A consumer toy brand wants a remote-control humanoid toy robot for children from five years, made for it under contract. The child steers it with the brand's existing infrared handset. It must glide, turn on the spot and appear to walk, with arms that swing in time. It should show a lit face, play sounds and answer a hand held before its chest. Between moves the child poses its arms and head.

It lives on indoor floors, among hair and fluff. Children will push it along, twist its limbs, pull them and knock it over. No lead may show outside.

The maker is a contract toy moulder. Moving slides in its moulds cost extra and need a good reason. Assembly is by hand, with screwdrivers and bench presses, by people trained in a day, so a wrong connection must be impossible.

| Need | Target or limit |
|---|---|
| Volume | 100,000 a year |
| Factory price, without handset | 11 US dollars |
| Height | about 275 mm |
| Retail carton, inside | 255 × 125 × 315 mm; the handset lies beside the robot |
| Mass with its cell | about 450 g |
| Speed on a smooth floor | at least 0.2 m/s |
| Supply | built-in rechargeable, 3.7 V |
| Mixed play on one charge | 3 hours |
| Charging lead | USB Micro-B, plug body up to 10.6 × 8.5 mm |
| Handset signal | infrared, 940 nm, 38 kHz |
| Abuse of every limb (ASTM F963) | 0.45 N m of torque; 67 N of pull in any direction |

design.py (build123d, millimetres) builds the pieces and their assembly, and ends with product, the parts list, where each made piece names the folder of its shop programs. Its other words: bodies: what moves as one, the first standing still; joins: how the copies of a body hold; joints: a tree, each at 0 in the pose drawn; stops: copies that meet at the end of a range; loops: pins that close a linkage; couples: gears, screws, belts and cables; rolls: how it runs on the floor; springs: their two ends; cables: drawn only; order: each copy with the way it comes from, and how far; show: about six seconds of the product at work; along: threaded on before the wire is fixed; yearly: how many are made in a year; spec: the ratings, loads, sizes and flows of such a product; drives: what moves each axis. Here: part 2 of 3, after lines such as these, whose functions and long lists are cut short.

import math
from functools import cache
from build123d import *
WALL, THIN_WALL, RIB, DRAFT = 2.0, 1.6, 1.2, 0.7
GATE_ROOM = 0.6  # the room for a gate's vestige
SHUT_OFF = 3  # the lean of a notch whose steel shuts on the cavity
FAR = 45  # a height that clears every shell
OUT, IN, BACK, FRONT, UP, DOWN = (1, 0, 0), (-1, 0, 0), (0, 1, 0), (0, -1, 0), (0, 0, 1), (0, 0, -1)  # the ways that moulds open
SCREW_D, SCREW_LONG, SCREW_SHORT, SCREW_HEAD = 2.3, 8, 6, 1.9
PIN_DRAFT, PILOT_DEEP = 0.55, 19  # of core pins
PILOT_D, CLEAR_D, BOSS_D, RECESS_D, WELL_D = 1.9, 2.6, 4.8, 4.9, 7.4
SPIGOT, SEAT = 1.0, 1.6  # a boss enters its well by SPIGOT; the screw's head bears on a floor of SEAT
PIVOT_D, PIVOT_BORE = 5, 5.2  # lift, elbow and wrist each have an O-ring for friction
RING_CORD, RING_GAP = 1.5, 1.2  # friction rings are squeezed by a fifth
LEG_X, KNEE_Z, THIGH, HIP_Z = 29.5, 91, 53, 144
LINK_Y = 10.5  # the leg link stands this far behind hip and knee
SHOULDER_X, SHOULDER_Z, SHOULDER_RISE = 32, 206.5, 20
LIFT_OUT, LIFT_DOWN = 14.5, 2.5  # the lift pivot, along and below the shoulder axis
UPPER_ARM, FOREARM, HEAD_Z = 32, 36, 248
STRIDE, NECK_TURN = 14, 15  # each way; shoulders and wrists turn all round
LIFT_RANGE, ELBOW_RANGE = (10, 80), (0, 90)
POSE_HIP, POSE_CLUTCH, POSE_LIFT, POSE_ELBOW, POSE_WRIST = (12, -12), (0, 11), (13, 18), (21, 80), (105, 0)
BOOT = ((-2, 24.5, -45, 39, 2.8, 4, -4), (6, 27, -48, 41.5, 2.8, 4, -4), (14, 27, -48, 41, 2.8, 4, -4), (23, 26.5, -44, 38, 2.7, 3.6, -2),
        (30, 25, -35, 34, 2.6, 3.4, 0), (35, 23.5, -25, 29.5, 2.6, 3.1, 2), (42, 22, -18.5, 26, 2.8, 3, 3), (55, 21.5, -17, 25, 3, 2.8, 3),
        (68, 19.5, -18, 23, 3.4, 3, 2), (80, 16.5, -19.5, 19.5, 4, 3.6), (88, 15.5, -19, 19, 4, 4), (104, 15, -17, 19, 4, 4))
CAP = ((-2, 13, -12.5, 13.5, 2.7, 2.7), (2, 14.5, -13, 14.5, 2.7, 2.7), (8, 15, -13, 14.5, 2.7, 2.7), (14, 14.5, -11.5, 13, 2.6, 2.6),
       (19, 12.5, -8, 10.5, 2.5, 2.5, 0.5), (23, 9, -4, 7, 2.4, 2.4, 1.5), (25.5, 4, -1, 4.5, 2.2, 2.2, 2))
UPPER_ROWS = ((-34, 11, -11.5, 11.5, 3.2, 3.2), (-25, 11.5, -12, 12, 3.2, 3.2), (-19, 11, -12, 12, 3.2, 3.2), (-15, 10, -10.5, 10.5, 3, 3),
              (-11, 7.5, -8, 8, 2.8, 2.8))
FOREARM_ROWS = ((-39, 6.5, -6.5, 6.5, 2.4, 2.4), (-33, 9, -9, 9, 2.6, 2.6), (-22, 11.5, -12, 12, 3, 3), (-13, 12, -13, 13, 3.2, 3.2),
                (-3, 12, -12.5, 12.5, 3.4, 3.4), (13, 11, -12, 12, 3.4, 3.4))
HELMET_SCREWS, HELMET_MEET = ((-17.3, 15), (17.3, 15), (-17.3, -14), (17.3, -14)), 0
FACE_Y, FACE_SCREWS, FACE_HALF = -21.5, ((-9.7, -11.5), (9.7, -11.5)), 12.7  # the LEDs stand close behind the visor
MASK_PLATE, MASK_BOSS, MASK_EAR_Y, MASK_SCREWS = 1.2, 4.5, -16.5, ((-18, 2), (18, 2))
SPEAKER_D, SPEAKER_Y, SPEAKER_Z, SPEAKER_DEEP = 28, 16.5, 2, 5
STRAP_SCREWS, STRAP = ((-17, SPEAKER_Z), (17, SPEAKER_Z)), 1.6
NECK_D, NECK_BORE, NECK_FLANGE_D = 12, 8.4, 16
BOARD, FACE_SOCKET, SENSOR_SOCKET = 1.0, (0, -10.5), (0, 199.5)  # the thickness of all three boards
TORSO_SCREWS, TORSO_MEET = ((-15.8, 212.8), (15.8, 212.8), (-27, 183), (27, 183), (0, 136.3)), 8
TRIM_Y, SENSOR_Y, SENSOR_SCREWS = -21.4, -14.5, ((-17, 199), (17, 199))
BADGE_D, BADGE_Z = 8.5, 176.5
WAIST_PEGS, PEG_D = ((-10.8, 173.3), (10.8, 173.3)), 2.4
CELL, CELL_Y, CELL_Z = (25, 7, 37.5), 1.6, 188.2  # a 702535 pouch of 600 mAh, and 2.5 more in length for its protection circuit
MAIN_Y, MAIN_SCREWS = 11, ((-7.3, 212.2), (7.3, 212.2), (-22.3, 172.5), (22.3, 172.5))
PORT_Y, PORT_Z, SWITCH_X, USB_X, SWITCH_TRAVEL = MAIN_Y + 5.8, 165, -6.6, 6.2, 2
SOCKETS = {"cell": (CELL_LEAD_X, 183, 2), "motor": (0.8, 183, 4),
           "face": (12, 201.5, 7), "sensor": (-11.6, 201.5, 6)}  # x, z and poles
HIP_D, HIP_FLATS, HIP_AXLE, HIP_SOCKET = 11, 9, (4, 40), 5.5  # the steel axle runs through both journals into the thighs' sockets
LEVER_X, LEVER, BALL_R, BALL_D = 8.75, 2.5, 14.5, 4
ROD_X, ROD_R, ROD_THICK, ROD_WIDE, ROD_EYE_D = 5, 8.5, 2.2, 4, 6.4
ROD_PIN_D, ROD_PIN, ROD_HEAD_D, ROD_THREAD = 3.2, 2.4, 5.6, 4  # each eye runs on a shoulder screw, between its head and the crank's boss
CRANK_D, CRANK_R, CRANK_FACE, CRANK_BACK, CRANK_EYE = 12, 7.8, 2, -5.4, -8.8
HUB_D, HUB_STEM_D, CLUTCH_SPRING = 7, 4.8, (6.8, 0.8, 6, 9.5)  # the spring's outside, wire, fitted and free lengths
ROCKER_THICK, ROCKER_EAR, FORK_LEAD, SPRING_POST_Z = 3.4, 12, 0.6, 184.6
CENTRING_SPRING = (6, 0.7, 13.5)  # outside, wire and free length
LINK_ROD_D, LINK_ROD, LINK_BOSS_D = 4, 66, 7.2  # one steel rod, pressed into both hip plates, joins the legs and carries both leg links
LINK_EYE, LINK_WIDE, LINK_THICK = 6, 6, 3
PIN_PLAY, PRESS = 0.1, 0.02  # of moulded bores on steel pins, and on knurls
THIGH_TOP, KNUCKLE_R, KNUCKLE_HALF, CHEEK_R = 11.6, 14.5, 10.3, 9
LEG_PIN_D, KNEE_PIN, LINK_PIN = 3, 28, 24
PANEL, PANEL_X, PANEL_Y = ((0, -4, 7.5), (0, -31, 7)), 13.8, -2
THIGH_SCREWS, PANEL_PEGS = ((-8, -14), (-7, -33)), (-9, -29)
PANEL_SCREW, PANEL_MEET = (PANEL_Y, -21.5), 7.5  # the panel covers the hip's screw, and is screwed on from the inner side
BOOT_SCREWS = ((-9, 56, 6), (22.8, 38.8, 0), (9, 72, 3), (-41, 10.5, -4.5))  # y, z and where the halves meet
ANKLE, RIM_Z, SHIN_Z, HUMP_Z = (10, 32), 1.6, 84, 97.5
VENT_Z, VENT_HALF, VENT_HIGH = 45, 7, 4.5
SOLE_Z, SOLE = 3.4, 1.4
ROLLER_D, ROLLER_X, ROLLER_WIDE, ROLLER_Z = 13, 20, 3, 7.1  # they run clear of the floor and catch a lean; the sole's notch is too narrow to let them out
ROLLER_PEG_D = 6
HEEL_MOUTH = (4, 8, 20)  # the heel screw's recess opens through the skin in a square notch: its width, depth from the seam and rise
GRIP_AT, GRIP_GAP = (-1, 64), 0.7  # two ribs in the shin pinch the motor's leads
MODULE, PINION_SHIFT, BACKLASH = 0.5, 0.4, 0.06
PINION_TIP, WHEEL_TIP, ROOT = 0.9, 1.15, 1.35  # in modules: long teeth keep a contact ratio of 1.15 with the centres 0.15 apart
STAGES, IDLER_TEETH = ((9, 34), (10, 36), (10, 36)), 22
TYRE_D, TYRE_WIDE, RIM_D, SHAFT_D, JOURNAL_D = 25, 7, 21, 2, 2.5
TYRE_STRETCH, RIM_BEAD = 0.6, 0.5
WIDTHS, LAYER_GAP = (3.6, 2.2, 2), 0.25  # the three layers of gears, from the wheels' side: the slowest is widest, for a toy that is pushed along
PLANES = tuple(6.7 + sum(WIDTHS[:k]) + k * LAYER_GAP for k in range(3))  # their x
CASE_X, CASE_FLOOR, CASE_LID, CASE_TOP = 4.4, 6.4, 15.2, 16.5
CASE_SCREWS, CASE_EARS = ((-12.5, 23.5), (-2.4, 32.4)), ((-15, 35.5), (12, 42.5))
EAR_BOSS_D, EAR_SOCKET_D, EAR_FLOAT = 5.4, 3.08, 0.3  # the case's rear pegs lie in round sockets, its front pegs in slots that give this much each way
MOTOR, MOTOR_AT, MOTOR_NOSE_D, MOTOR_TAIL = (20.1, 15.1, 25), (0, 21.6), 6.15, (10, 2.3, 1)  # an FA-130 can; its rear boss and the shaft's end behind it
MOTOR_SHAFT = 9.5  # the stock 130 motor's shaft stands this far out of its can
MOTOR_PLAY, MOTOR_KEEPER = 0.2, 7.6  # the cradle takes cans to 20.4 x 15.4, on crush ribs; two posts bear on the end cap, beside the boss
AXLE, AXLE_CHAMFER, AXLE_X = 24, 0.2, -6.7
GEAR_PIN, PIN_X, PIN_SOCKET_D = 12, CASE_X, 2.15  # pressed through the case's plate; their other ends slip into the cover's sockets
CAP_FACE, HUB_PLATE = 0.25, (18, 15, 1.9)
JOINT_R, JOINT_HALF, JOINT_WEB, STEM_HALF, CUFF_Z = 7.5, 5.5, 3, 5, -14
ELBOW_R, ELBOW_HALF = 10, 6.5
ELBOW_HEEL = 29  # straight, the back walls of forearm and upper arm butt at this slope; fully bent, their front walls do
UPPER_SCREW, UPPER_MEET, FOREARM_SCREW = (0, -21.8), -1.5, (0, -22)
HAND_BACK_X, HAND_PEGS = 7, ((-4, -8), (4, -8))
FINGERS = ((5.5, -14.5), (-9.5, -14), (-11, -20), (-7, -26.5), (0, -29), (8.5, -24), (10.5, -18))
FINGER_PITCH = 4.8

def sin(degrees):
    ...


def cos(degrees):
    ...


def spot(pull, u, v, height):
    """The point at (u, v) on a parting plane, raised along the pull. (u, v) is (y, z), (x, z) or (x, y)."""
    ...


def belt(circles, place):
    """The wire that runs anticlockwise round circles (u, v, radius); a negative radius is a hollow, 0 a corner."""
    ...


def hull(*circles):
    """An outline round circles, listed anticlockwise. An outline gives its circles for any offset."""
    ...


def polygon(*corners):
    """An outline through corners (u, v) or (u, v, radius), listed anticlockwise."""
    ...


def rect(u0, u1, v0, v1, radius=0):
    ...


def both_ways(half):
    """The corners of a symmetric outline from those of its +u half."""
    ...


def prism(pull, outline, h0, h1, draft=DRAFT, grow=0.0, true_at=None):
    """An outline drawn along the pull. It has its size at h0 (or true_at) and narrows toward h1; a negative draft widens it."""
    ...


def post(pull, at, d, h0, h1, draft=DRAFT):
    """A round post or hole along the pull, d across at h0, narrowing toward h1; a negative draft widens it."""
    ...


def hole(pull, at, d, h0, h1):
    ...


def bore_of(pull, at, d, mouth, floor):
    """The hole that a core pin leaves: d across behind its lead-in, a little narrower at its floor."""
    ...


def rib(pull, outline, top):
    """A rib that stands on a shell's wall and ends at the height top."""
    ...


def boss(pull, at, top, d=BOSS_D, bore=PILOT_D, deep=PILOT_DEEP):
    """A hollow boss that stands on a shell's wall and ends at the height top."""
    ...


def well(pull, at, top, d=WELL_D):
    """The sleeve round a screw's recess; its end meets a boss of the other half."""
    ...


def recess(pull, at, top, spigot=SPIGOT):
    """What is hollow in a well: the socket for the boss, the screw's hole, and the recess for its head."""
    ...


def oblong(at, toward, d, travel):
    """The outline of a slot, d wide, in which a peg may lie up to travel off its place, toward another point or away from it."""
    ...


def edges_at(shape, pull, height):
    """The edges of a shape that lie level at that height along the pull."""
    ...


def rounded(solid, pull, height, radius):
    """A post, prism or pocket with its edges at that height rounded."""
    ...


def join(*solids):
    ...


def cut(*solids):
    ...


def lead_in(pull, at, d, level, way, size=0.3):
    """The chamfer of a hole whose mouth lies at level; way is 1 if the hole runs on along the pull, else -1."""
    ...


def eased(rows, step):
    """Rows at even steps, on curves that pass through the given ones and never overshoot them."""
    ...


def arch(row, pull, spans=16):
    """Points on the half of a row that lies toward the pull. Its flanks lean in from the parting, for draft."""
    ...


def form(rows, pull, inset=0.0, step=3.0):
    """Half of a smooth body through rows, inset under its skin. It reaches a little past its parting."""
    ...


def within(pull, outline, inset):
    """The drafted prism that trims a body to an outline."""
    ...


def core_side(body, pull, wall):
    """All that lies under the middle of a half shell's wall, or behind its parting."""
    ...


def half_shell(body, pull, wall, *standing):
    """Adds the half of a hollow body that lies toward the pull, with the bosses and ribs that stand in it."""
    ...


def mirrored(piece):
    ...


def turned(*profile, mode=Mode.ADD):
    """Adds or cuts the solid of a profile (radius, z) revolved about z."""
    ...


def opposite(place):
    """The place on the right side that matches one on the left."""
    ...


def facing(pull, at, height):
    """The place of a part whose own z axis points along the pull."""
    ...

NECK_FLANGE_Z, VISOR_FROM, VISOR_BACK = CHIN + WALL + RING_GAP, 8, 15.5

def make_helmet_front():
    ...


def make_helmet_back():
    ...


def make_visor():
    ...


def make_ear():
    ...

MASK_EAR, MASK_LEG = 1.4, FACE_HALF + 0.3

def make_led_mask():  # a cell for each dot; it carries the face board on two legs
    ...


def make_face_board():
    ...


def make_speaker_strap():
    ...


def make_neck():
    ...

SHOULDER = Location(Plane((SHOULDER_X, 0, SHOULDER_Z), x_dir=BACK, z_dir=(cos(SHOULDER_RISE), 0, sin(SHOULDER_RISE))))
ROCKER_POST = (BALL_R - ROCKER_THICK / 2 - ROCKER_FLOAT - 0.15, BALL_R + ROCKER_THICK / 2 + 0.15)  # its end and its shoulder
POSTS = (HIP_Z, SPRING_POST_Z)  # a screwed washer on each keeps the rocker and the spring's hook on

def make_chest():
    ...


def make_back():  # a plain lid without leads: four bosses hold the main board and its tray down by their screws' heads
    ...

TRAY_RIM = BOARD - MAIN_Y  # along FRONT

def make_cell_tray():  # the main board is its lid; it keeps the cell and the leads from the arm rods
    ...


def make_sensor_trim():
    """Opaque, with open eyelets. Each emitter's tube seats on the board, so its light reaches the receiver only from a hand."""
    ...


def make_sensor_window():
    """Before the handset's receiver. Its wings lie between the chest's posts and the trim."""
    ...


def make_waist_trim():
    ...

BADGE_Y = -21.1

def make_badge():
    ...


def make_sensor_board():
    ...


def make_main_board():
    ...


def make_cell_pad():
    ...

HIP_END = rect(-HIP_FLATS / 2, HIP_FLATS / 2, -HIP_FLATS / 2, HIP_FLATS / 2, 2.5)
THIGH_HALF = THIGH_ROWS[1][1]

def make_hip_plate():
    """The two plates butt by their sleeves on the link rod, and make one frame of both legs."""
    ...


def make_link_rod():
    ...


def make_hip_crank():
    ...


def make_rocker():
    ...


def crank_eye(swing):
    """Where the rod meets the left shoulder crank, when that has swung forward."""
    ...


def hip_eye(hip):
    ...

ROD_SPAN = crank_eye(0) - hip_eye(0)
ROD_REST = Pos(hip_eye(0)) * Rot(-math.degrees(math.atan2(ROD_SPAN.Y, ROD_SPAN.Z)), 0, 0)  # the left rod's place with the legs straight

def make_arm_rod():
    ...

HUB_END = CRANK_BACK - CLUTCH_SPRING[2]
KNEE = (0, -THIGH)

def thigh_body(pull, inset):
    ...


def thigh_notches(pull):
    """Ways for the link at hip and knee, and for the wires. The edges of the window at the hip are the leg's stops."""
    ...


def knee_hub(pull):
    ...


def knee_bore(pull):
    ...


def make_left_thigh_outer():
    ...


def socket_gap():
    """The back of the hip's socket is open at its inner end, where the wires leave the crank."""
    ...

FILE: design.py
@cache
def make_left_thigh_inner():
    frame = HIP_FLATS / 2 + THIN_WALL
    with BuildPart() as shell:
        half_shell(thigh_body, IN, WALL, knee_hub(IN), rib(IN, rect(-frame, frame, -frame, frame, 3), 0.3) - socket_gap(),
                   *(well(IN, at, 0) for at in THIGH_SCREWS), well(IN, PANEL_SCREW, -PANEL_MEET))
        cut(*thigh_notches(IN), *(recess(IN, at, 0) for at in THIGH_SCREWS), recess(IN, PANEL_SCREW, -PANEL_MEET), knee_bore(IN))
        cut(prism(IN, HIP_END, THIGH_HALF + 1, 0, grow=0.05, true_at=THIGH_HALF + 0.2))
    return shell.part


@cache
def make_thigh_panel():
    outline, at, end = hull(*PANEL), (0, PANEL_SCREW[1]), PANEL_MEET - SPIGOT - PANEL_X
    with BuildPart() as panel:
        join(prism(OUT, outline, 0, 3.2, 25))
        cut(prism(OUT, outline, -0.1, 1.7, 25, -1.6))
        join(*(post(OUT, (0, z), PEG_D + 0.05, 2, -2.6) for z in PANEL_PEGS), post(OUT, at, BOSS_D, end, 2, -DRAFT))
        cut(bore_of(OUT, at, PILOT_D, end, 1.7))
    return panel.part


@cache
def make_leg_link():
    half = LINK_THICK / 2
    with BuildPart() as link:
        join(prism(OUT, rect(-LINK_WIDE / 2, LINK_WIDE / 2, -THIGH, 0), -half, half, PIN_DRAFT, true_at=0))
        for at, pin, eye in (((0, 0), LINK_ROD_D, 7.6), (KNEE, LEG_PIN_D, 7)):
            join(post(OUT, at, eye, -half, LINK_EYE / 2), hole(OUT, at, eye, -LINK_EYE / 2, -half))
            cut(hole(OUT, at, pin + PIN_PLAY, -4, 4), *(lead_in(OUT, at, pin + PIN_PLAY, s * LINK_EYE / 2, -s) for s in (1, -1)))
    return link.part


@cache
def boot_body(pull, inset):
    side = polygon((-60, -9), (60, -9), (60, HUMP_Z - 30), (16, HUMP_Z, 3), (0, HUMP_Z), (-2, SHIN_Z), (-60, SHIN_Z))
    outline = within(pull, side, inset) + post(pull, (0, KNEE_Z), 2 * (CHEEK_R - inset), -3, FAR)
    return (form(BOOT, pull, inset) & outline).fuse(post(pull, (0, KNEE_Z), 17.4 - 2.2 * inset, 11, 17 - inset, 12),
                                                    post(pull, ANKLE, 28.5 - 2.2 * inset, 14, 25.8 - inset, 20))


def boot_notches(pull):
    """The open underside, the vent over the instep, and the ways for knuckle and link."""
    vent = prism(FRONT, polygon((-VENT_HALF, VENT_Z, 0.4), (0, VENT_Z - 0.4), (VENT_HALF, VENT_Z, 0.4), (0, VENT_Z + VENT_HIGH)), 13.5, 22, 0)
    knuckle = post(pull, (0, KNEE_Z), 2 * KNUCKLE_R + 0.6, KNUCKLE_HALF + 0.25, -1, -SHUT_OFF)
    knuckle &= prism(pull, rect(-25, 6.5, 0, 120), -2, FAR, SHUT_OFF, true_at=KNUCKLE_HALF)
    return [prism(pull, rect(-60, 60, -12, RIM_Z), -1, FAR), vent, knuckle, prism(pull, rect(5, 15.6, KNEE_Z + 3, 105), -1, 2.2, SHUT_OFF, true_at=2.2)]


def case_sockets(pull):
    """The round socket places the gear case, and the slot, which points at it, keeps the case from turning."""
    (front, rear), top = CASE_EARS, CASE_FLOOR + 0.05
    slot = oblong(front, rear, EAR_SOCKET_D, EAR_FLOAT)
    hollow = prism(pull, slot, top - 0.1, top + PILOT_DEEP, PIN_DRAFT) + prism(pull, slot, top - 0.05, top + 0.4, 45, 0.35)
    return boss(pull, rear, top, EAR_BOSS_D, EAR_SOCKET_D), rib(pull, oblong(front, rear, EAR_BOSS_D, EAR_FLOAT), top) - hollow


def heel_mouth(grow=0.0):
    (y, z, _), (wide, deep, rise) = BOOT_SCREWS[1], HEEL_MOUTH
    return prism(IN, hull((y, z, wide / 2), (y + WELL_D * cos(rise), z + WELL_D * sin(rise), wide / 2)), deep - grow, FAR, -DRAFT, grow)


def boot_fittings(pull):
    """What both halves of a boot have: sockets for the pins and the gear case, the motor's keepers, ledges for the sole, the roller's peg and the leads' grip."""
    ledges = [rib(pull, rect(y - 5, y + 5, z - RIB, z), 21) for y in (-15, 15) for z in (SOLE_Z - 0.05, SOLE_Z + SOLE + RIB + 0.05)]
    grip = rib(pull, rect(GRIP_AT[0] - 3, GRIP_AT[0] + 3, GRIP_AT[1] - RIB / 2, GRIP_AT[1] + RIB / 2), GRIP_GAP / 2)
    return [*ledges, grip, boss(pull, (0, KNEE_Z), KNUCKLE_HALF + 0.2, 6.4, LEG_PIN_D + 0.07), boss(pull, (LINK_Y, KNEE_Z), LINK_EYE / 2 + 0.2, 5.6, LEG_PIN_D + 0.15),
            *case_sockets(pull),
            *(post(pull, (MOTOR_AT[0] + s * MOTOR_KEEPER, MOTOR_AT[1]), 2.6, MOTOR[2] + 0.1 - CASE_X, FAR, -DRAFT) for s in (1, -1)),
            *(boss(pull, (0, ROLLER_Z), top, d, 3) for top, d in ((ROLLER_X - 0.1, ROLLER_PEG_D), (ROLLER_X + ROLLER_WIDE + 0.2, ROLLER_PEG_D + 2.4)))]


@cache
def make_left_boot_outer():
    with BuildPart() as shell:
        half_shell(boot_body, OUT, WALL, *boot_fittings(OUT), *(boss(OUT, at, at[2] - SPIGOT) for at in BOOT_SCREWS))
        cut(*boot_notches(OUT))
    return shell.part


@cache
def make_left_boot_inner():
    with BuildPart() as shell:
        half_shell(boot_body, IN, WALL, *boot_fittings(IN), *(well(IN, at, -at[2]) for at in BOOT_SCREWS))
        cut(*boot_notches(IN), *(recess(IN, at, -at[2]) for at in BOOT_SCREWS))
        cut(heel_mouth())
    return shell.part


# ================================================================ foot drive
def pitch_r(teeth):
    return MODULE * teeth / 2


def meet(a, ra, b, rb):
    """The upper of the two points that lie ra from a and rb from b (a before b)."""
    far = math.dist(a, b)
    turn = math.atan2(b[1] - a[1], b[0] - a[0]) + math.acos((ra * ra + far * far - rb * rb) / (2 * ra * far))
    return a[0] + ra * math.cos(turn), a[1] + ra * math.sin(turn)


CENTRES = [pitch_r(pinion + wheel) + PINION_SHIFT * MODULE for pinion, wheel in STAGES]
AXLE_Y, AXLE_Z = pitch_r(STAGES[2][1] + 3 * IDLER_TEETH), TYRE_D / 2
AXLES = ((-AXLE_Y, AXLE_Z), (AXLE_Y, AXLE_Z))
IDLERS = tuple((k * 2 * pitch_r(IDLER_TEETH), AXLE_Z) for k in (-1, 0, 1))
SECOND_AT = (AXLE_Y - CENTRES[2] * cos(58), AXLE_Z + CENTRES[2] * sin(58))
FIRST_AT = meet(MOTOR_AT, CENTRES[0], SECOND_AT, CENTRES[1])
GEAR_PINS = (FIRST_AT, SECOND_AT, *IDLERS)
CASE_ROOM = hull((*AXLES[0], 9.9), (*AXLES[1], 9.9), (*SECOND_AT, 10), (*FIRST_AT, 9.8), (*CASE_SCREWS[1], 3.7))
CASE_WALL, CASE_CORNER = 1.0, 0.6
GATE_POCKETS, POCKET_FLOOR = ((MOTOR_AT, 5.6), (FIRST_AT, 9.4)), PLANES[2] + WIDTHS[2] + GATE_ROOM  # in the lid, over the gates of pinion and first gear


def toothed(teeth, z0, z1):
    """Adds involute teeth of 20 degrees, one centred on +x. Pinions are shifted out."""
    shift = PINION_SHIFT if teeth < 17 else 0
    pitch = pitch_r(teeth)
    base, root, tip = pitch * cos(20), pitch - MODULE * (ROOT - shift), pitch + MODULE * (PINION_TIP + shift if shift else WHEEL_TIP)
    involute = lambda r: math.tan(a := math.acos(min(base / r, 1))) - a
    half = lambda r: math.degrees((MODULE * (math.pi / 2 + 2 * shift * math.tan(math.radians(20))) - BACKLASH) / (2 * pitch) + involute(pitch) - involute(r))
    foot, edges = max(base, root), []
    for k in range(teeth):
        point = lambda r, side, k=k: Vector(r * cos(a := 360 * k / teeth + side * half(r)), r * sin(a), z0)
        flanks = [[point(r, side) for r in (foot, (foot + tip) / 2, tip)] for side in (-1, 1)]
        edges += [Edge.make_three_point_arc(*flanks[0]), Edge.make_line(flanks[0][2], flanks[1][2]), Edge.make_three_point_arc(*flanks[1][::-1])]
        gap = [point(foot, 1), *([point(root, 1), point(root, -1, k + 1)] if root < foot else []), point(foot, -1, k + 1)]
        edges += [Edge.make_line(a, b) for a, b in zip(gap, gap[1:])]
    join(Solid.extrude(Face(Wire(edges)), (0, 0, z1 - z0)))


def gear(bore, *rims):
    """A moulded gear of rims (teeth, height), one upon the other, with a lead-in at the foot of its bore."""
    with BuildPart() as wheel:
        z = 0
        for teeth, height in rims:
            toothed(teeth, z, z + height)
            z += height
        cut(hole(UP, (0, 0), bore, -1, z + 1), lead_in(UP, (0, 0), bore, 0, 1, 0.1))
    return wheel.part


# A knurl only displaces metal: its crests stand 0.03 proud and cut into the hub, which is stretched by PRESS, a hundredth.
TIGHT, SHAFT_BORE, JOURNAL_BORE = SHAFT_D - PRESS, SHAFT_D + PIN_PLAY, JOURNAL_D + PIN_PLAY
PINION_WIDTH = WIDTHS[1] + WIDTHS[2]  # it ends flush with the first gear, and reaches back over the middle layer to grip the motor's shaft
PINION_X = PLANES[2] + WIDTHS[2] - PINION_WIDTH


@cache
def make_pinion():
    return gear(TIGHT, (STAGES[0][0], PINION_WIDTH))


@cache
def make_first_gear():
    return gear(SHAFT_BORE, (STAGES[1][0], WIDTHS[1] + LAYER_GAP), (STAGES[0][1], WIDTHS[2]))


@cache
def make_second_gear():
    return gear(SHAFT_BORE, (STAGES[2][0], WIDTHS[0] + LAYER_GAP), (STAGES[1][1], WIDTHS[1]))


@cache
def make_idler():
    return gear(SHAFT_BORE, (IDLER_TEETH, WIDTHS[0]))


@cache
def make_axle_gear():
    return gear(JOURNAL_D - PRESS, (STAGES[2][1], WIDTHS[0]))


def motor_can(grow, h0, h1, draft=0):
    """The section of a 130-size motor: a round can with two flats."""
    return post(IN, MOTOR_AT, MOTOR[0] + 2 * grow, h0, h1, draft) & prism(IN, rect(-20, 20, MOTOR_AT[1] - MOTOR[1] / 2, MOTOR_AT[1] + MOTOR[1] / 2), h0 - 1, h1 + 1, draft, grow, h0)


BEARING_END = -1.1


@cache
def make_gear_case():
    pads = [(FIRST_AT, PLANES[1]), *((at, PLANES[0]) for at in (SECOND_AT, *IDLERS, *AXLES))]
    with BuildPart() as case:
        join(prism(OUT, CASE_ROOM, CASE_X, CASE_FLOOR, 0, CASE_WALL))
        for y, z in CASE_EARS:
            join(prism(OUT, hull((y, z, 2.8), (y * 0.7, z - 7, 3.5)), CASE_X, CASE_FLOOR, 0), post(OUT, (y, z), 3.8, CASE_X, -CASE_FLOOR))
            join(*(post(way, (y, z), 3, CASE_FLOOR, CASE_FLOOR + 3) for way in (OUT, IN)))
        join(*(post(OUT, at, 4.2, CASE_FLOOR, top - 0.1) for at, top in pads), *(post(OUT, at, BOSS_D + 0.2, CASE_FLOOR, CASE_LID) for at in CASE_SCREWS))
        join(*(post(OUT, at, 5.4, CASE_X, BEARING_END) for at in AXLES), motor_can(1.6, -CASE_X, 10, DRAFT) - motor_can(MOTOR_PLAY, -CASE_X, 11, -PIN_DRAFT))
        join(*(hole(IN, (MOTOR_AT[0] + y, MOTOR_AT[1] + s * (MOTOR[1] / 2 + 0.5)), 1, -CASE_X, 8) for y in (-4, 4) for s in (1, -1)))  # crush ribs
        join(*(post(OUT, at, 3.6, CASE_X, CASE_X - 0.6, 10) for at in (SECOND_AT, *IDLERS[::2])))  # floors under the pins that the motor leaves bare
        cut(hole(OUT, MOTOR_AT, MOTOR_NOSE_D + 0.07, 0, FAR), *(hole(OUT, at, JOURNAL_BORE, BEARING_END, FAR) for at in AXLES))
        cut(*(lead_in(OUT, at, JOURNAL_BORE if at in AXLES else SHAFT_D, top - 0.1, -1, 0.1) for at, top in pads))
        cut(*(hole(OUT, at, SHAFT_D - 0.03, PIN_X, FAR) for at in GEAR_PINS), *(bore_of(OUT, at, PILOT_D, CASE_LID, CASE_FLOOR) for at in CASE_SCREWS))
    return case.part


@cache
def make_gear_cover():
    pads = [(at, PLANES[k] + WIDTHS[k] + 0.1) for at, k in ((FIRST_AT, 2), (SECOND_AT, 1), *((at, 0) for at in IDLERS))]
    pin_end, axle_end = PIN_X + GEAR_PIN + 0.1, AXLE_X + AXLE + 0.2
    with BuildPart() as cover:
        join(rounded(prism(OUT, CASE_ROOM, CASE_FLOOR, CASE_TOP, PIN_DRAFT, CASE_WALL + 0.1), OUT, CASE_TOP, CASE_CORNER + CASE_WALL))
        cut(rounded(prism(OUT, CASE_ROOM, CASE_FLOOR - 1, CASE_LID, PIN_DRAFT, true_at=CASE_LID - 5), OUT, CASE_LID, CASE_CORNER))
        cut(*(post(OUT, at, d, POCKET_FLOOR, CASE_LID - 0.1, -30) for at, d in GATE_POCKETS))
        join(*(post(OUT, at, 4.2, low, POCKET_FLOOR, -DRAFT) for at, low in pads))
        join(*(post(OUT, at, d + 2.4, CASE_TOP, end + 1, 10) for places, d, end in ((GEAR_PINS, SHAFT_D, pin_end), (AXLES, JOURNAL_D, axle_end)) for at in places))
        cut(*(post(OUT, at, PIN_SOCKET_D, pin_end, CASE_FLOOR, -PIN_DRAFT) for at in GEAR_PINS), *(hole(OUT, at, JOURNAL_BORE, 0, axle_end) for at in AXLES))
        cut(*(lead_in(OUT, at, PIN_SOCKET_D + 0.1, low, 1) for at, low in pads), *(lead_in(OUT, at, JOURNAL_BORE, CASE_LID, 1) for at in AXLES))
        cut(*(hole(OUT, at, CLEAR_D, 0, FAR) for at in CASE_SCREWS))
    return cover.part


AXLE_STEP = BEARING_END - 0.25 - AXLE_X
KNURLS = ((0.4, AXLE_STEP - 0.3), (PLANES[0] - AXLE_X, PLANES[0] + WIDTHS[0] - AXLE_X))  # under the wheel and under the gear
AXLE_PROFILE = ((0, 0), (SHAFT_D / 2 - AXLE_CHAMFER, 0), (SHAFT_D / 2, AXLE_CHAMFER), (SHAFT_D / 2, AXLE_STEP), (JOURNAL_D / 2, AXLE_STEP + 0.45),
                (JOURNAL_D / 2, AXLE - AXLE_CHAMFER), (JOURNAL_D / 2 - AXLE_CHAMFER, AXLE), (0, AXLE))


@cache
def make_axle():  # the wheel's seat is stepped down, so its knurl passes the bearing with 0.25 to spare all round; knurls are drawn smooth
    with BuildPart() as axle:
        turned(*AXLE_PROFILE)
    return axle.part


def bead(r, low, high):
    """The profile of the rim, with the bead that keeps the tyre on."""
    return (r - 0.05, low), (r, -1), (r + RIM_BEAD, -0.3), (r + RIM_BEAD, 0.3), (r, 1), (r - 0.05, high)


@cache
def make_wheel():
    r, half = RIM_D / 2, TYRE_WIDE / 2
    with BuildPart() as wheel:
        turned((TIGHT / 2, AXLE_X), (2.5, AXLE_X), (2.6, -half - 1), *bead(r, -half - 1, half),
               (r - 1.3, half), (r - 1.4, 0.4 - half), (2.6, 0.4 - half), (2.5, BEARING_END - 0.2), (TIGHT / 2 + 0.2, BEARING_END - 0.2), (TIGHT / 2, BEARING_END - 0.5))
    return wheel.part


@cache
def make_tyre():
    with BuildPart() as tyre:
        Cylinder(TYRE_D / 2, TYRE_WIDE)
        fillet(tyre.edges().filter_by(GeomType.CIRCLE), 0.8)
        turned((0, -4), *bead((RIM_D - TYRE_STRETCH) / 2, -4, 4), (0, 4), mode=Mode.SUBTRACT)  # stretched over the rim
    return tyre.part


@cache
def make_roller():
    with BuildPart() as roller:
        Cylinder(ROLLER_D / 2, ROLLER_WIDE)
        Hole(ROLLER_PEG_D / 2 + 0.18)
        chamfer(roller.edges().filter_by(GeomType.CIRCLE), 0.3)
    return roller.part


@cache
def make_sole():
    row = min(eased(BOOT, 0.5), key=lambda r: abs(r[0] - SOLE_Z))
    row = (0, row[1] - WALL - 0.35, row[2] + WALL + 0.45, row[3] - WALL - 0.45, *row[4:])
    with BuildPart() as sole:
        with BuildSketch(Plane.XY.offset(SOLE_Z)):
            with BuildLine():
                Spline(*arch(row, OUT)[:-1], *arch(row, IN)[:-1], periodic=True)
            make_face()
            with Locations(*((s * (ROLLER_X + 4.8), 0) for s in (1, -1))):
                Rectangle(10, ROLLER_D - 0.4, mode=Mode.SUBTRACT)
            with Locations(*((0, y) for y, _ in AXLES)):
                RectangleRounded(TYRE_WIDE + 3.4, 21.8, 1, mode=Mode.SUBTRACT)
            with Locations(((CASE_X + CASE_TOP) / 2, 0)):
                RectangleRounded(CASE_TOP - CASE_X + 0.5, 2 * AXLE_Y + 16.4, 0.3, mode=Mode.SUBTRACT)
        extrude(amount=SOLE)
    return sole.part


# ================================================================ arms
LIFT_AT = (-LIFT_DOWN, LIFT_OUT)
ELBOW_AT = (0, -UPPER_ARM)
HEEL_RISE = 20 * math.tan(math.radians(ELBOW_HEEL))


@cache
def cap_body(pull, inset):
    """The cap stands on the shoulder's axis (z), with y up; OUT is the left cap's back."""
    return form(CAP, pull, inset, 2) & within(pull, rect(-FAR, FAR, CAP_FACE, FAR), inset)


def cap_notches(pull):
    """The crank's hole, and the slot for the arm, whose ends are the stops of the lift."""
    def flank(lift, side, along):
        turn = lift - SHOULDER_RISE
        return -LIFT_DOWN - along * cos(turn) + side * STEM_HALF * sin(turn), LIFT_OUT + along * sin(turn) + side * STEM_HALF * cos(turn)
    low, high = LIFT_RANGE
    fan = polygon(flank(low, -1, 25), flank(low, -1, 0), flank(high, 1, 0), flank(high, 1, 25), flank((low + high) / 2, 0, 30))
    return [hole(UP, (0, 0), CRANK_D + 0.3, -2, CRANK_FACE + 1),
            prism(pull, fan, -1, JOINT_HALF + 0.3, true_at=0) + post(pull, LIFT_AT, 2 * JOINT_R + 0.8, -1, JOINT_HALF + 0.3)]


def cap_slot_ribs(pull):
    """The pocket that holds the hub's plate."""
    _, wide, thick = HUB_PLATE
    frame = prism(pull, rect(-wide / 2 - RIB, wide / 2 + RIB, CAP_FACE + 0.8, CRANK_FACE + thick + RIB + 0.2), 4, FAR, -DRAFT)
    return frame - prism(pull, rect(-wide / 2 - 0.15, wide / 2 + 0.15, 0, CRANK_FACE + thick + 0.15), 3, FAR + 1)


CAP_MEET = JOINT_WEB / 2 + RING_GAP


@cache
def make_left_cap_front():
    with BuildPart() as shell:
        half_shell(cap_body, IN, THIN_WALL, cap_slot_ribs(IN))
        cut(*cap_notches(IN))
        join(*(b & core_side(cap_body, IN, THIN_WALL) for b in (boss(IN, LIFT_AT, -CAP_MEET - SPIGOT), boss(IN, LIFT_AT, JOINT_WEB / 2, 7.6))))
    return shell.part


@cache
def make_left_cap_back():
    with BuildPart() as shell:
        half_shell(cap_body, OUT, THIN_WALL, cap_slot_ribs(OUT))
        cut(*cap_notches(OUT))
        join(well(OUT, LIFT_AT, CAP_MEET, 8.4) & core_side(cap_body, OUT, THIN_WALL))
        cut(recess(OUT, LIFT_AT, CAP_MEET))
    return shell.part


STEM_FOOT = CUFF_Z - THIN_WALL - 0.2


@cache
def make_arm_joint():
    with BuildPart() as joint:
        for pull in (FRONT, BACK):
            join(post(pull, (0, 0), 2 * JOINT_R, 0, JOINT_HALF), prism(pull, rect(-STEM_HALF, STEM_HALF, STEM_FOOT - 1, 0), 0, JOINT_HALF - 0.5),
                 prism(pull, rect(-STEM_HALF - 1.5, STEM_HALF + 1.5, STEM_FOOT - 1.5, STEM_FOOT), 0, JOINT_HALF + 1.5))
            cut(post(pull, (0, 0), 10.8, JOINT_WEB / 2, FAR, -DRAFT), prism(pull, rect(-3.2, 3.2, STEM_FOOT, -JOINT_R - 0.3, 1), 1, 9, -DRAFT))
        cut(hole(FRONT, (0, 0), PIVOT_BORE, -9, 9), *(lead_in(pull, (0, 0), PIVOT_BORE, JOINT_WEB / 2, -1) for pull in (FRONT, BACK)))
    return joint.part


@cache
def upper_arm_body(pull, inset):
    side = polygon((-UPPER_ARM - CUFF_Z, CUFF_Z), ELBOW_AT, (20, HEEL_RISE - UPPER_ARM), (20, CUFF_Z))
    cuff = (form(UPPER_ROWS, pull, inset, 2) & prism(pull, side, -3, FAR, grow=-inset, true_at=0)) - post(pull, ELBOW_AT, 2 * (ELBOW_R + 0.4 + inset), -4, FAR, -DRAFT)
    return cuff.fuse(post(pull, ELBOW_AT, 2 * (ELBOW_R - inset), -2.5, ELBOW_HALF - inset),
                     prism(pull, rect(-7, 7, 2 - UPPER_ARM, CUFF_Z - 1), -2.5, ELBOW_HALF - inset, grow=-inset))


def stem_notch(pull):
    return prism(pull, rect(-JOINT_HALF + 0.4, JOINT_HALF - 0.4, STEM_FOOT - 1, CUFF_Z + 2), -1, STEM_HALF + 0.05)


def stem_floor(pull):
    """The rib under the arm joint's foot, which lies in the slot between it and the cuff's top."""
    return rib(pull, rect(-15, 15, STEM_FOOT - 1.65 - RIB, STEM_FOOT - 1.65), 0.2)


def elbow_hub(pull):
    """The hubs of both halves meet, and bear the friction ring's pressure."""
    return post(pull, ELBOW_AT, 7.8, 0, FAR, -DRAFT)


def elbow_rib(pull):
    """It ties the elbow's hub to the screw above it and to the rim below."""
    return rib(pull, rect(-THIN_WALL / 2, THIN_WALL / 2, -UPPER_ARM - ELBOW_R, UPPER_SCREW[1] - (2 if pull == OUT else 3)), 0.2)


def elbow_corners(shell, pull):
    """Where rim, hub and rib stand on the floor of the elbow's knuckle."""
    floor = ELBOW_HALF - THIN_WALL
    return [edge for edge in edges_at(shell, pull, floor) if (edge @ 0.5 - spot(pull, *ELBOW_AT, floor)).length < ELBOW_R - THIN_WALL]


def elbow_bore(pull):
    return bore_of(pull, ELBOW_AT, PIVOT_BORE + 0.2, 0, ELBOW_HALF + 1)


@cache
def make_left_upper_arm_outer():
    with BuildPart() as shell:
        half_shell(upper_arm_body, OUT, THIN_WALL, stem_floor(OUT), elbow_hub(OUT), rib(OUT, rect(-1, 1, UPPER_SCREW[1] + 2, STEM_FOOT - 2), 0.4),
                   boss(OUT, UPPER_SCREW, UPPER_MEET - SPIGOT), elbow_rib(OUT))
        fillet(elbow_corners(shell.part, OUT), THIN_WALL / 2)
        cut(stem_notch(OUT), elbow_bore(OUT), bore_of(OUT, UPPER_SCREW, PILOT_D, UPPER_MEET - SPIGOT, 4.8))
    return shell.part


@cache
def make_left_upper_arm_inner():
    with BuildPart() as shell:
        half_shell(upper_arm_body, IN, THIN_WALL, stem_floor(IN), elbow_hub(IN), well(IN, UPPER_SCREW, -UPPER_MEET), elbow_rib(IN))
        fillet(elbow_corners(shell.part, IN), THIN_WALL / 2)
        cut(stem_notch(IN), elbow_bore(IN), recess(IN, UPPER_SCREW, -UPPER_MEET))
    return shell.part


@cache
def forearm_body(pull, inset):
    side = polygon((-20, -FOREARM), (20, -FOREARM), (20, HEEL_RISE), (0, 0), (-20, -20))
    return form(FOREARM_ROWS, pull, inset) & (within(pull, side, inset) + post(pull, (0, 0), 2 * (ELBOW_R - inset), -3, FAR))


def forearm_notches(pull):
    return [post(pull, (0, 0), 2 * ELBOW_R + 0.6, ELBOW_HALF + 0.3, -1, -SHUT_OFF), hole(UP, (0, 0), PIVOT_BORE, -FOREARM - 2, 3 - FOREARM)]


ELBOW_MEET = ELBOW_HALF + RING_GAP


@cache
def make_left_forearm_outer():
    pivot = boss(OUT, (0, 0), -ELBOW_MEET, BOSS_D - 0.1).fuse(boss(OUT, (0, 0), ELBOW_HALF, 7.6))
    with BuildPart() as shell:
        half_shell(forearm_body, OUT, THIN_WALL, boss(OUT, FOREARM_SCREW, -SPIGOT))
        cut(*forearm_notches(OUT))
        join(pivot & core_side(forearm_body, OUT, THIN_WALL))
    return shell.part


@cache
def make_left_forearm_inner():
    with BuildPart() as shell:
        half_shell(forearm_body, IN, THIN_WALL, well(IN, FOREARM_SCREW, 0), well(IN, (0, 0), ELBOW_MEET, 8.4))
        cut(*forearm_notches(IN), recess(IN, FOREARM_SCREW, 0), recess(IN, (0, 0), ELBOW_MEET, 0))
    return shell.part


WRIST_FLANGE = THIN_WALL + RING_GAP
HAND_FRONT, HAND_REAR = -2 * FINGER_PITCH, 2 * FINGER_PITCH


def grip():
    """The hollow of the fist, open to the little finger's side."""
    hollow = polygon((-4.6, -3.4, 1), (-8, -10, 1), (-7.6, -19, 1), (-5, -23, 1), (0, -24.4, 1), (6.4, -20.4, 1), (4, -15, 1), (4, -3.4, 1))
    return prism(BACK, hollow, HAND_REAR + 1, HAND_FRONT + 2) + prism(BACK, rect(-14, -6, -15.4, -13), HAND_REAR + 1, -FINGER_PITCH)

@cache
def make_left_hand():
    fingers = polygon(*((x, z, 2.5) for x, z in FINGERS))
    palm = polygon((-6.5, -0.3, 2), (-11.3, -9, 3), (-9.4, -16.5), (HAND_BACK_X, -16.5), (HAND_BACK_X, -0.3), (0, 0))
    stations = [(HAND_FRONT + k * FINGER_PITCH + y, inset) for k in range(4) for y, inset in ((0, 0.9), (0.9, 0), (FINGER_PITCH - 0.9, 0))]
    with BuildPart() as hand:
        join(Solid.make_loft([belt(fingers(-inset), lambda x, z: Vector(x, y, z)) for y, inset in (*stations, (HAND_REAR, 0.9))], ruled=True))
        join(prism(BACK, palm, HAND_FRONT, HAND_REAR, 0))
        join(prism(FRONT, hull((-5.5, -8, 4.2), (-2.5, -20, 3.4)), -HAND_FRONT - 0.5, 2.2 - HAND_FRONT, 25))  # the thumb
        turned((0, -1), (PIVOT_D / 2, -1), (PIVOT_D / 2, WRIST_FLANGE), (4.1, WRIST_FLANGE), (4.1, WRIST_FLANGE + 1.4), (0, WRIST_FLANGE + 1.4))
        cut(grip(), *(hole(OUT, at, PEG_D + 0.1, 3, FAR) for at in HAND_PEGS))
    return hand.part


@cache
def make_hand_back():
    outline = polygon(*both_ways(((8.6, -15, 1.5), (10.4, -9.5, 2), (6.8, -0.6, 2))))
    with BuildPart() as back:
        join(prism(OUT, outline, 0, 1, 0), prism(OUT, outline, 1, 3.8, 22))
        add(prism(BACK, polygon((-1, -20), (3, -20), (3.7, -11), (1.6, 0), (-1, 0)), -15, 15, 0), mode=Mode.INTERSECT)
        join(*(hole(OUT, at, PEG_D, -2.6, 0) for at in HAND_PEGS))
    return back.part


# ================================================================ the right side's own pieces
def make_right_thigh_outer():
    return mirrored(make_left_thigh_outer())


def make_right_thigh_inner():
    return mirrored(make_left_thigh_inner())


def make_right_boot_outer():
    return mirrored(make_left_boot_outer())


def make_right_boot_inner():
    return mirrored(make_left_boot_inner())


def make_right_cap_front():
    return mirrored(make_left_cap_front())


def make_right_cap_back():
    return mirrored(make_left_cap_back())


def make_right_upper_arm_outer():
    return mirrored(make_left_upper_arm_outer())


def make_right_upper_arm_inner():
    return mirrored(make_left_upper_arm_inner())


def make_right_forearm_outer():
    return mirrored(make_left_forearm_outer())


def make_right_forearm_inner():
    return mirrored(make_left_forearm_inner())


def make_right_arm_rod():
    return mirrored(make_arm_rod())


def make_right_hand():
    return mirrored(make_left_hand())


# ================================================================ springs and bought parts
def tube(outside, bore, length):
    with BuildPart() as part:
        Cylinder(outside / 2, length, align=(Align.CENTER, Align.CENTER, Align.MIN))
        Hole(bore / 2)
    return part.part


def make_clutch_spring():
    outside, wire, fitted, _ = CLUTCH_SPRING
    return tube(outside, outside - 2 * wire, fitted)


def centring_ends():
    ear, top = (ROCKER * Pos(0, ROCKER_EAR, 0)).position, (TORSO * Pos(0, ROCKER_Y, SPRING_POST_Z)).position
    way = (top - ear).normalized()
    return ear + way * 1.9, top - way * 3.05


def make_centring_spring():
    (outside, wire, _), (low, high) = CENTRING_SPRING, centring_ends()
    return tube(outside, outside - 2 * wire, (high - low).length)


def make_screw(length=SCREW_LONG):
    with BuildPart() as screw:
        turned((0, -length), (0.25, -length), (SCREW_D / 2, 1.84 - length), (SCREW_D / 2, 0), (2.2, 0), (2.2, 1.1), (1.45, SCREW_HEAD), (0, SCREW_HEAD))
        with Locations((0, 0, SCREW_HEAD)):
            Box(2.4, 0.5, 2, mode=Mode.SUBTRACT)
            Box(0.5, 2.4, 2, mode=Mode.SUBTRACT)
    return screw.part


def make_rod_screw():
    """Its origin is the middle of the face that its shoulder seats with."""
    top = ROD_PIN + 1.6
    with BuildPart() as screw:
        turned((0, -ROD_THREAD), (0.8, -ROD_THREAD), (SCREW_D / 2, 0.6 - ROD_THREAD), (SCREW_D / 2, 0), (ROD_PIN_D / 2, 0), (ROD_PIN_D / 2, ROD_PIN),
               (ROD_HEAD_D / 2, ROD_PIN), (ROD_HEAD_D / 2, ROD_PIN + 0.6), (2, ROD_PIN + 0.6), (1.4, top), (0, top))
        with Locations((0, 0, top)):
            Box(2.2, 0.5, 2, mode=Mode.SUBTRACT)
            Box(0.5, 2.2, 2, mode=Mode.SUBTRACT)
    return screw.part


def make_pin(d, length):
    with BuildPart() as pin:
        Cylinder(d / 2, length, align=(Align.CENTER, Align.CENTER, Align.MIN))
        chamfer(pin.edges().filter_by(GeomType.CIRCLE), d / 10)
    return pin.part


def make_ring(bore):
    with BuildPart() as ring:
        Torus((bore + RING_CORD) / 2, RING_CORD / 2)
    return ring.part


TERMINALS = [(CASE_X - MOTOR[2] + 1.5, MOTOR_AT[0] + y, MOTOR_AT[1] + MOTOR[1] / 2 + 1.5) for y in (-4, 4)]


def make_motor():
    end = MOTOR[2] - CASE_X
    with BuildPart() as motor:
        join(motor_can(0, -CASE_X, end), hole(IN, MOTOR_AT, MOTOR_TAIL[0], end, end + MOTOR_TAIL[1]), hole(OUT, MOTOR_AT, MOTOR_NOSE_D, CASE_X, CASE_X + 1.6))
        with Locations(*((x, y, z - 1) for x, y, z in TERMINALS)):
            Box(1.5, 0.4, 2)
        cut(hole(OUT, MOTOR_AT, SHAFT_D + 0.06, -FAR, FAR))
    return motor.part


def make_motor_shaft():
    with BuildPart() as shaft:
        join(hole(OUT, MOTOR_AT, SHAFT_D, CASE_X - MOTOR[2] - sum(MOTOR_TAIL[1:]), CASE_X + MOTOR_SHAFT))
    return shaft.part


def make_cell():
    with BuildPart() as cell:
        Box(*CELL)
        fillet(cell.edges().filter_by(Axis.Z), 1.5)
    return cell.part


def make_speaker():
    r = SPEAKER_D / 2
    with BuildPart() as speaker:
        turned((0, -SPEAKER_DEEP), (7.5, -SPEAKER_DEEP), (7.5, -2.8), (r, -1.6), (r, 0), (r - 1.5, 0), (5, -1.2), (0, -0.5))
        with Locations((0, 10, -2.6)):
            Box(9, 3, 1.2)  # the strip with its two solder tags
    return speaker.part


SWITCH_BODY, LEVER_SIZE = (8.6, 4.4, 4.7), 2


def make_switch():
    with BuildPart() as switch:
        Box(*SWITCH_BODY, align=(Align.CENTER, Align.CENTER, Align.MIN))
        with Locations((0, 0, SWITCH_BODY[2])):
            Box(LEVER_SIZE + SWITCH_TRAVEL, LEVER_SIZE + 0.1, 4, mode=Mode.SUBTRACT)
        with Locations((0, 0, SWITCH_BODY[2] - 2)):
            Box(4 + SWITCH_TRAVEL, 3.1, 2, mode=Mode.SUBTRACT)
    return switch.part


def make_switch_slider():
    with BuildPart() as slider:
        with Locations((0, 0, SWITCH_BODY[2] - 2)):
            Box(4, 3, 2)
            Box(LEVER_SIZE, LEVER_SIZE, 6, align=(Align.CENTER, Align.CENTER, Align.MIN))
    return slider.part


def make_usb_socket():  # USB Micro-B, upright
    with BuildPart() as socket:
        join(prism(UP, polygon(*both_ways(((2.8, -1.25), (3.75, -0.2), (3.75, 1.25)))), 0, 5.6, 0))
        cut(prism(UP, polygon(*both_ways(((2.7, -0.95), (3.45, -0.1), (3.45, 0.95)))), 1.6, 6, 0) - prism(UP, rect(-2.5, 2.5, 0, 0.6), 1, 4.6, 0))
    return socket.part


# A family for each plug, so that none seats in another's socket: JST PH, Molex CLIK-Mate, Molex PicoBlade, JST SH
FAMILIES = {"cell": (2, 3.9, 5, 6.6), "motor": (1.5, 4.3, 6.3, 6.2), "face": (1.25, 1.95, 3.7, 4.7), "sensor": (1, 2, 2.9, 4.25)}


def plug_size(name):
    """Length, depth, height and pitch of a lead's socket."""
    pitch, ends, deep, high = FAMILIES[name]
    return pitch * SOCKETS[name][2] + ends, deep, high, pitch


def make_socket(name):
    long, deep, high, _ = plug_size(name)
    with BuildPart() as socket:
        Box(long, deep, high, align=(Align.CENTER, Align.CENTER, Align.MIN))
        with Locations((0, 0, high)):
            Box(long - 1.1, deep - 1.1, 2 * high - 3, mode=Mode.SUBTRACT)
        with Locations((0, deep / 2, high)):
            Box(1.3, 2, 2 * high - 3, mode=Mode.SUBTRACT)
    return socket.part


def make_plug(name):
    long, deep, high, _ = plug_size(name)
    with BuildPart() as plug:
        with Locations((0, 0, 1.5)):
            Box(long - 1.06, deep - 1.06, high - 0.5, align=(Align.CENTER, Align.CENTER, Align.MIN))
        with Locations((0, deep / 2 - 0.4, 1.5)):
            Box(1.1, 0.8, high - 2, align=(Align.CENTER, Align.CENTER, Align.MIN))  # the key
    return plug.part


def swing_of(hip):
    """How far the rod turns a shoulder crank forward when its leg swings back by hip."""
    low, high = -40, 40
    for _ in range(40):
        middle = (low + high) / 2
        low, high = (middle, high) if (crank_eye(middle) - hip_eye(hip)).length > ROD_SPAN.length else (low, middle)
    return middle


def rod_reach(hip):
    """From the left rod's lower eye to its upper one, as the thigh sees it."""
    return (crank_eye(swing_of(hip)) - hip_eye(hip)).rotate(Axis.X, -hip)


# The play of its eyes lets the rod lean by a degree each way, so on the thigh it turns about an axis that lies a little askew to its screw.
ROD_AXIS = (rod_reach(STRIDE) - rod_reach(0)).cross(rod_reach(0) - rod_reach(-STRIDE)).normalized()


def rod_place(hip):
    rest, now = (reach - ROD_AXIS * reach.dot(ROD_AXIS) for reach in (rod_reach(0), rod_reach(hip)))
    turn = Location((0, 0, 0), tuple(ROD_AXIS), rest.get_signed_angle(now, ROD_AXIS))
    return Pos(hip_eye(hip)) * Rot(hip, 0, 0) * turn * Pos(-hip_eye(0)) * ROD_REST


def limb_places(k):
    """The places of one side's links: k is 0 for the left and 1 for the right."""
    hip, swing = POSE_HIP[k], swing_of(POSE_HIP[k])
    at = {"thigh": TORSO * Pos(LEG_X, 0, HIP_Z) * Rot(hip, 0, 0), "boot": Pos(LEG_X, THIGH * sin(hip), 0),
          "link": TORSO * Pos(LEG_X, LINK_Y, HIP_Z) * Rot(hip, 0, 0), "plate": TORSO * Pos(0, 0, HIP_Z),
          "rod": TORSO * rod_place(hip), "crank": TORSO * SHOULDER * Rot(0, 0, -swing)}
    at["cap"] = at["crank"] * Rot(0, 0, -POSE_CLUTCH[k])
    upright = Location(Plane((0, *LIFT_AT), x_dir=UP, z_dir=BACK))
    at["upper"] = at["cap"] * upright * Rot(0, SHOULDER_RISE - POSE_LIFT[k], 0)
    at["forearm"] = at["upper"] * Pos(0, *ELBOW_AT) * Rot(-POSE_ELBOW[k], 0, 0)
    at["hand"] = at["forearm"] * Pos(0, 0, -FOREARM) * Rot(0, 0, -POSE_WRIST[k])
    return at


TORSO = Pos(0, 0, KNEE_Z + THIGH * cos(POSE_HIP[0]) - HIP_Z)
HEAD = TORSO * Pos(0, 0, HEAD_Z)
ROCKER_Y = -BALL_R * cos(POSE_HIP[0])
ROCKER = TORSO * Pos(0, ROCKER_Y, HIP_Z) * Rot(0, math.degrees(math.atan2(BALL_R * sin(POSE_HIP[0]), LEVER_X)), 0) * Rot(90, 0, 0)
LIMBS, SIDES = [limb_places(k) for k in (0, 1)], ("left", "right")


def on(link, local=Pos(), turn=None):
    """The left and the right place of something on a link. turn: what makes the left piece serve on the right."""
    left, right = (limb[link] * local for limb in LIMBS)
    return [left, opposite(right) * turn if turn else opposite(right)]


def in_foot(at=(0, 0), x=0, spin=0):
    """The places, in both feet, of a part of the drive whose axis runs across the foot. The drives are not mirrored."""
    return [foot * facing(OUT, at, x) * Rot(0, 0, spin) for foot in on("boot")]


def meshed(driver_at, driver_teeth, driver_spin, at, teeth):
    """The turn of a gear that puts its teeth into the gaps of its driver."""
    way = math.degrees(math.atan2(at[1] - driver_at[1], at[0] - driver_at[0]))
    return way + 180 + (180 - driver_teeth * (driver_spin - way)) / teeth


TRAIN = ((MOTOR_AT, None, STAGES[0][0]), (FIRST_AT, STAGES[0][1], STAGES[1][0]), (SECOND_AT, STAGES[1][1], STAGES[2][0]),
         (AXLES[1], STAGES[2][1], STAGES[2][1]), *((at, IDLER_TEETH, IDLER_TEETH) for at in reversed(IDLERS)), (AXLES[0], STAGES[2][1], None))
SPIN = {MOTOR_AT: 0}
for (before, _, drives), (here, driven, _) in zip(TRAIN, TRAIN[1:]):
    SPIN[here] = meshed(before, drives, SPIN[before], here, driven)


def head_of(pull, at, meet_at, spigot=SPIGOT):
    """The place of a screw in its well."""
    return facing(pull, at, meet_at + spigot + SEAT)


def per_side(label, *pairs):
    return {f"{side} {label}": [pair[k] for pair in pairs] for k, side in enumerate(SIDES)}


SCREWS = {"helmet": [HEAD * head_of(BACK, at, -HELMET_MEET) for at in HELMET_SCREWS],
          "strap": [HEAD * facing(FRONT, at, SPEAKER_DEEP + STRAP - SPEAKER_Y) for at in STRAP_SCREWS],
          "torso": [TORSO * head_of(BACK, at, -TORSO_MEET) for at in TORSO_SCREWS],
          "sensor": [TORSO * facing(BACK, at, SENSOR_Y + BOARD) for at in SENSOR_SCREWS],
          **per_side("case", *(in_foot(at, CASE_TOP) for at in CASE_SCREWS)),
          **per_side("boot", *(on("boot", head_of(IN, at, -at[2])) for at in BOOT_SCREWS)),
          **per_side("thigh", *(on("thigh", head_of(IN, at, 0)) for at in THIGH_SCREWS)),
          **per_side("panel", on("thigh", head_of(IN, PANEL_SCREW, -PANEL_MEET))),
          **per_side("hip", on("thigh", head_of(OUT, (0, 0), 0, 0))),
          **per_side("clutch", on("cap", Pos(0, 0, HUB_END - 0.5) * Rot(180, 0, 0))),
          **per_side("cap", on("cap", head_of(OUT, LIFT_AT, CAP_MEET))),
          **per_side("upper arm", on("upper", head_of(IN, UPPER_SCREW, -UPPER_MEET))),
          **per_side("forearm", on("forearm", head_of(IN, FOREARM_SCREW, 0)), on("forearm", head_of(IN, (0, 0), ELBOW_MEET, 0)))}
SHORT_SCREWS = {"main": [TORSO * facing(BACK, at, MAIN_Y) for at in MAIN_SCREWS],
                "posts": [TORSO * facing(BACK, (0, z), 0.5 - ROCKER_POST[0]) for z in POSTS],
                "face": [HEAD * facing(BACK, at, FACE_Y + BOARD) for at in FACE_SCREWS],
                "mask": [HEAD * facing(BACK, at, MASK_EAR_Y + MASK_EAR) for at in MASK_SCREWS]}
ROD_SCREWS = {**per_side("rod foot", on("thigh", facing(IN, (-ROD_R, 0), LEG_X - ROD_X - ROD_PIN / 2))),
              **per_side("rod top", on("crank", Pos(CRANK_R, 0, CRANK_EYE + ROD_PIN / 2) * Rot(180, 0, 0)))}
MAIN_BOARD = TORSO * facing(BACK, (0, 0), MAIN_Y - BOARD) * Rot(0, 0, 180)  # all its parts face the open back
ON_MAIN = {name: MAIN_BOARD * Pos(-x, z, BOARD) for name, (x, z, _) in SOCKETS.items()}
ON_FACE, ON_SENSOR = HEAD * facing(BACK, FACE_SOCKET, FACE_Y + BOARD), TORSO * facing(BACK, SENSOR_SOCKET, SENSOR_Y + BOARD)
FLIP_Y, FLIP_Z = Rot(0, 180, 0), Rot(0, 0, 180)
SPRING_LOW, SPRING_HIGH = centring_ends()
PIVOT_RINGS = [*on("cap", facing(OUT, LIFT_AT, CAP_MEET - RING_GAP / 2)), *on("forearm", facing(IN, (0, 0), ELBOW_MEET - RING_GAP / 2)),
               *on("hand", Pos(0, 0, WRIST_FLANGE - RING_GAP / 2))]


def copies(places, part):
    return [place * part for place in places]


if __name__ == "__main__":
    assembly = Compound(children=[
        TORSO * make_chest(),  # Chest-1
        TORSO * make_back(),  # Back-1
        TORSO * make_sensor_trim(),  # Sensor trim-1
        TORSO * make_sensor_window(),  # Sensor window-1
        TORSO * make_waist_trim(),  # Waist trim-1
        TORSO * facing(FRONT, (0, BADGE_Z), -BADGE_Y) * make_badge(),  # Badge-1
        TORSO * facing(FRONT, (0, 0), -SENSOR_Y - BOARD) * make_sensor_board(),  # Sensor board-1
        MAIN_BOARD * make_main_board(),  # Main board-1
        TORSO * make_cell_tray(),  # Cell tray-1
        TORSO * Pos(0, CELL_Y + CELL[1] / 2, CELL_Z) * make_cell(),  # Cell-1
        TORSO * facing(FRONT, (0, CELL_Z), TRAY_RIM) * Rot(0, 0, 90) * make_cell_pad(),  # Cell pad-1
        TORSO * facing(BACK, (SWITCH_X, PORT_Z), MAIN_Y) * make_switch(),  # Switch-1
        TORSO * facing(BACK, (SWITCH_X + SWITCH_TRAVEL / 2, PORT_Z), MAIN_Y) * make_switch_slider(),  # Switch slider-1
        TORSO * facing(BACK, (USB_X, PORT_Z), MAIN_Y) * make_usb_socket(),  # USB socket-1
        ON_MAIN["cell"] * make_socket("cell"),  # Power socket-1
        ON_MAIN["cell"] * make_plug("cell"),  # Power plug-1
        ON_MAIN["motor"] * make_socket("motor"),  # Motor socket-1
        ON_MAIN["motor"] * make_plug("motor"),  # Motor plug-1
        *copies([ON_MAIN["face"], ON_FACE], make_socket("face")),  # Face socket
        *copies([ON_MAIN["face"], ON_FACE], make_plug("face")),  # Face plug
        *copies([ON_MAIN["sensor"], ON_SENSOR], make_socket("sensor")),  # Sensor socket
        *copies([ON_MAIN["sensor"], ON_SENSOR], make_plug("sensor")),  # Sensor plug
        HEAD * make_neck(),  # Neck-1
        HEAD * Pos(0, 0, NECK_FLANGE_Z - RING_GAP / 2) * make_ring(NECK_D),  # Neck ring-1
        HEAD * make_helmet_front(),  # Helmet front-1
        HEAD * make_helmet_back(),  # Helmet back-1
        HEAD * make_visor(),  # Visor-1
        *copies([HEAD * facing(way, (0, 0), 0) for way in (OUT, IN)], make_ear()),  # Ear
        HEAD * make_led_mask(),  # LED mask-1
        HEAD * facing(FRONT, (0, 0), -FACE_Y - BOARD) * make_face_board(),  # Face board-1
        HEAD * facing(BACK, (0, SPEAKER_Z), SPEAKER_Y) * make_speaker(),  # Speaker-1
        HEAD * facing(FRONT, (0, SPEAKER_Z), SPEAKER_DEEP - SPEAKER_Y) * make_speaker_strap(),  # Speaker strap-1
        ROCKER * make_rocker(),  # Rocker-1
        *copies([TORSO * facing(BACK, (0, z), -ROCKER_POST[0]) for z in POSTS], tube(6, 2.7, 0.5)),  # Post washer
        Location(Plane(SPRING_LOW, z_dir=SPRING_HIGH - SPRING_LOW)) * make_centring_spring(),  # Centring spring-1
        *copies(on("plate", turn=FLIP_Y), make_hip_plate()),  # Hip plate
        *copies(on("thigh", Pos(-LEG_X, 0, 0), FLIP_Y), make_hip_crank()),  # Hip crank
        on("rod")[0] * make_arm_rod(),  # Arm rod-1
        on("rod")[1] * make_right_arm_rod(),  # Right arm rod-1
        TORSO * facing(OUT, (0, HIP_Z), -HIP_AXLE[1] / 2) * make_pin(*HIP_AXLE),  # Hip axle-1
        *copies(on("boot", facing(OUT, (LINK_Y, KNEE_Z), -LINK_PIN / 2)), make_pin(LEG_PIN_D, LINK_PIN)),  # Leg pin
        *copies(on("boot", facing(OUT, (0, KNEE_Z), -KNEE_PIN / 2)), make_pin(LEG_PIN_D, KNEE_PIN)),  # Knee pin
        TORSO * facing(OUT, (LINK_Y, HIP_Z), -LINK_ROD / 2) * make_link_rod(),  # Link rod-1
        on("thigh")[0] * make_left_thigh_outer(),  # Left thigh outer-1
        on("thigh")[0] * make_left_thigh_inner(),  # Left thigh inner-1
        on("thigh")[1] * make_right_thigh_outer(),  # Right thigh outer-1
        on("thigh")[1] * make_right_thigh_inner(),  # Right thigh inner-1
        *copies(on("thigh", Pos(PANEL_X, PANEL_Y, 0), FLIP_Z), make_thigh_panel()),  # Thigh panel
        *copies(on("link"), make_leg_link()),  # Leg link
        on("boot")[0] * make_left_boot_outer(),  # Left boot outer-1
        on("boot")[0] * make_left_boot_inner(),  # Left boot inner-1
        on("boot")[1] * make_right_boot_outer(),  # Right boot outer-1
        on("boot")[1] * make_right_boot_inner(),  # Right boot inner-1
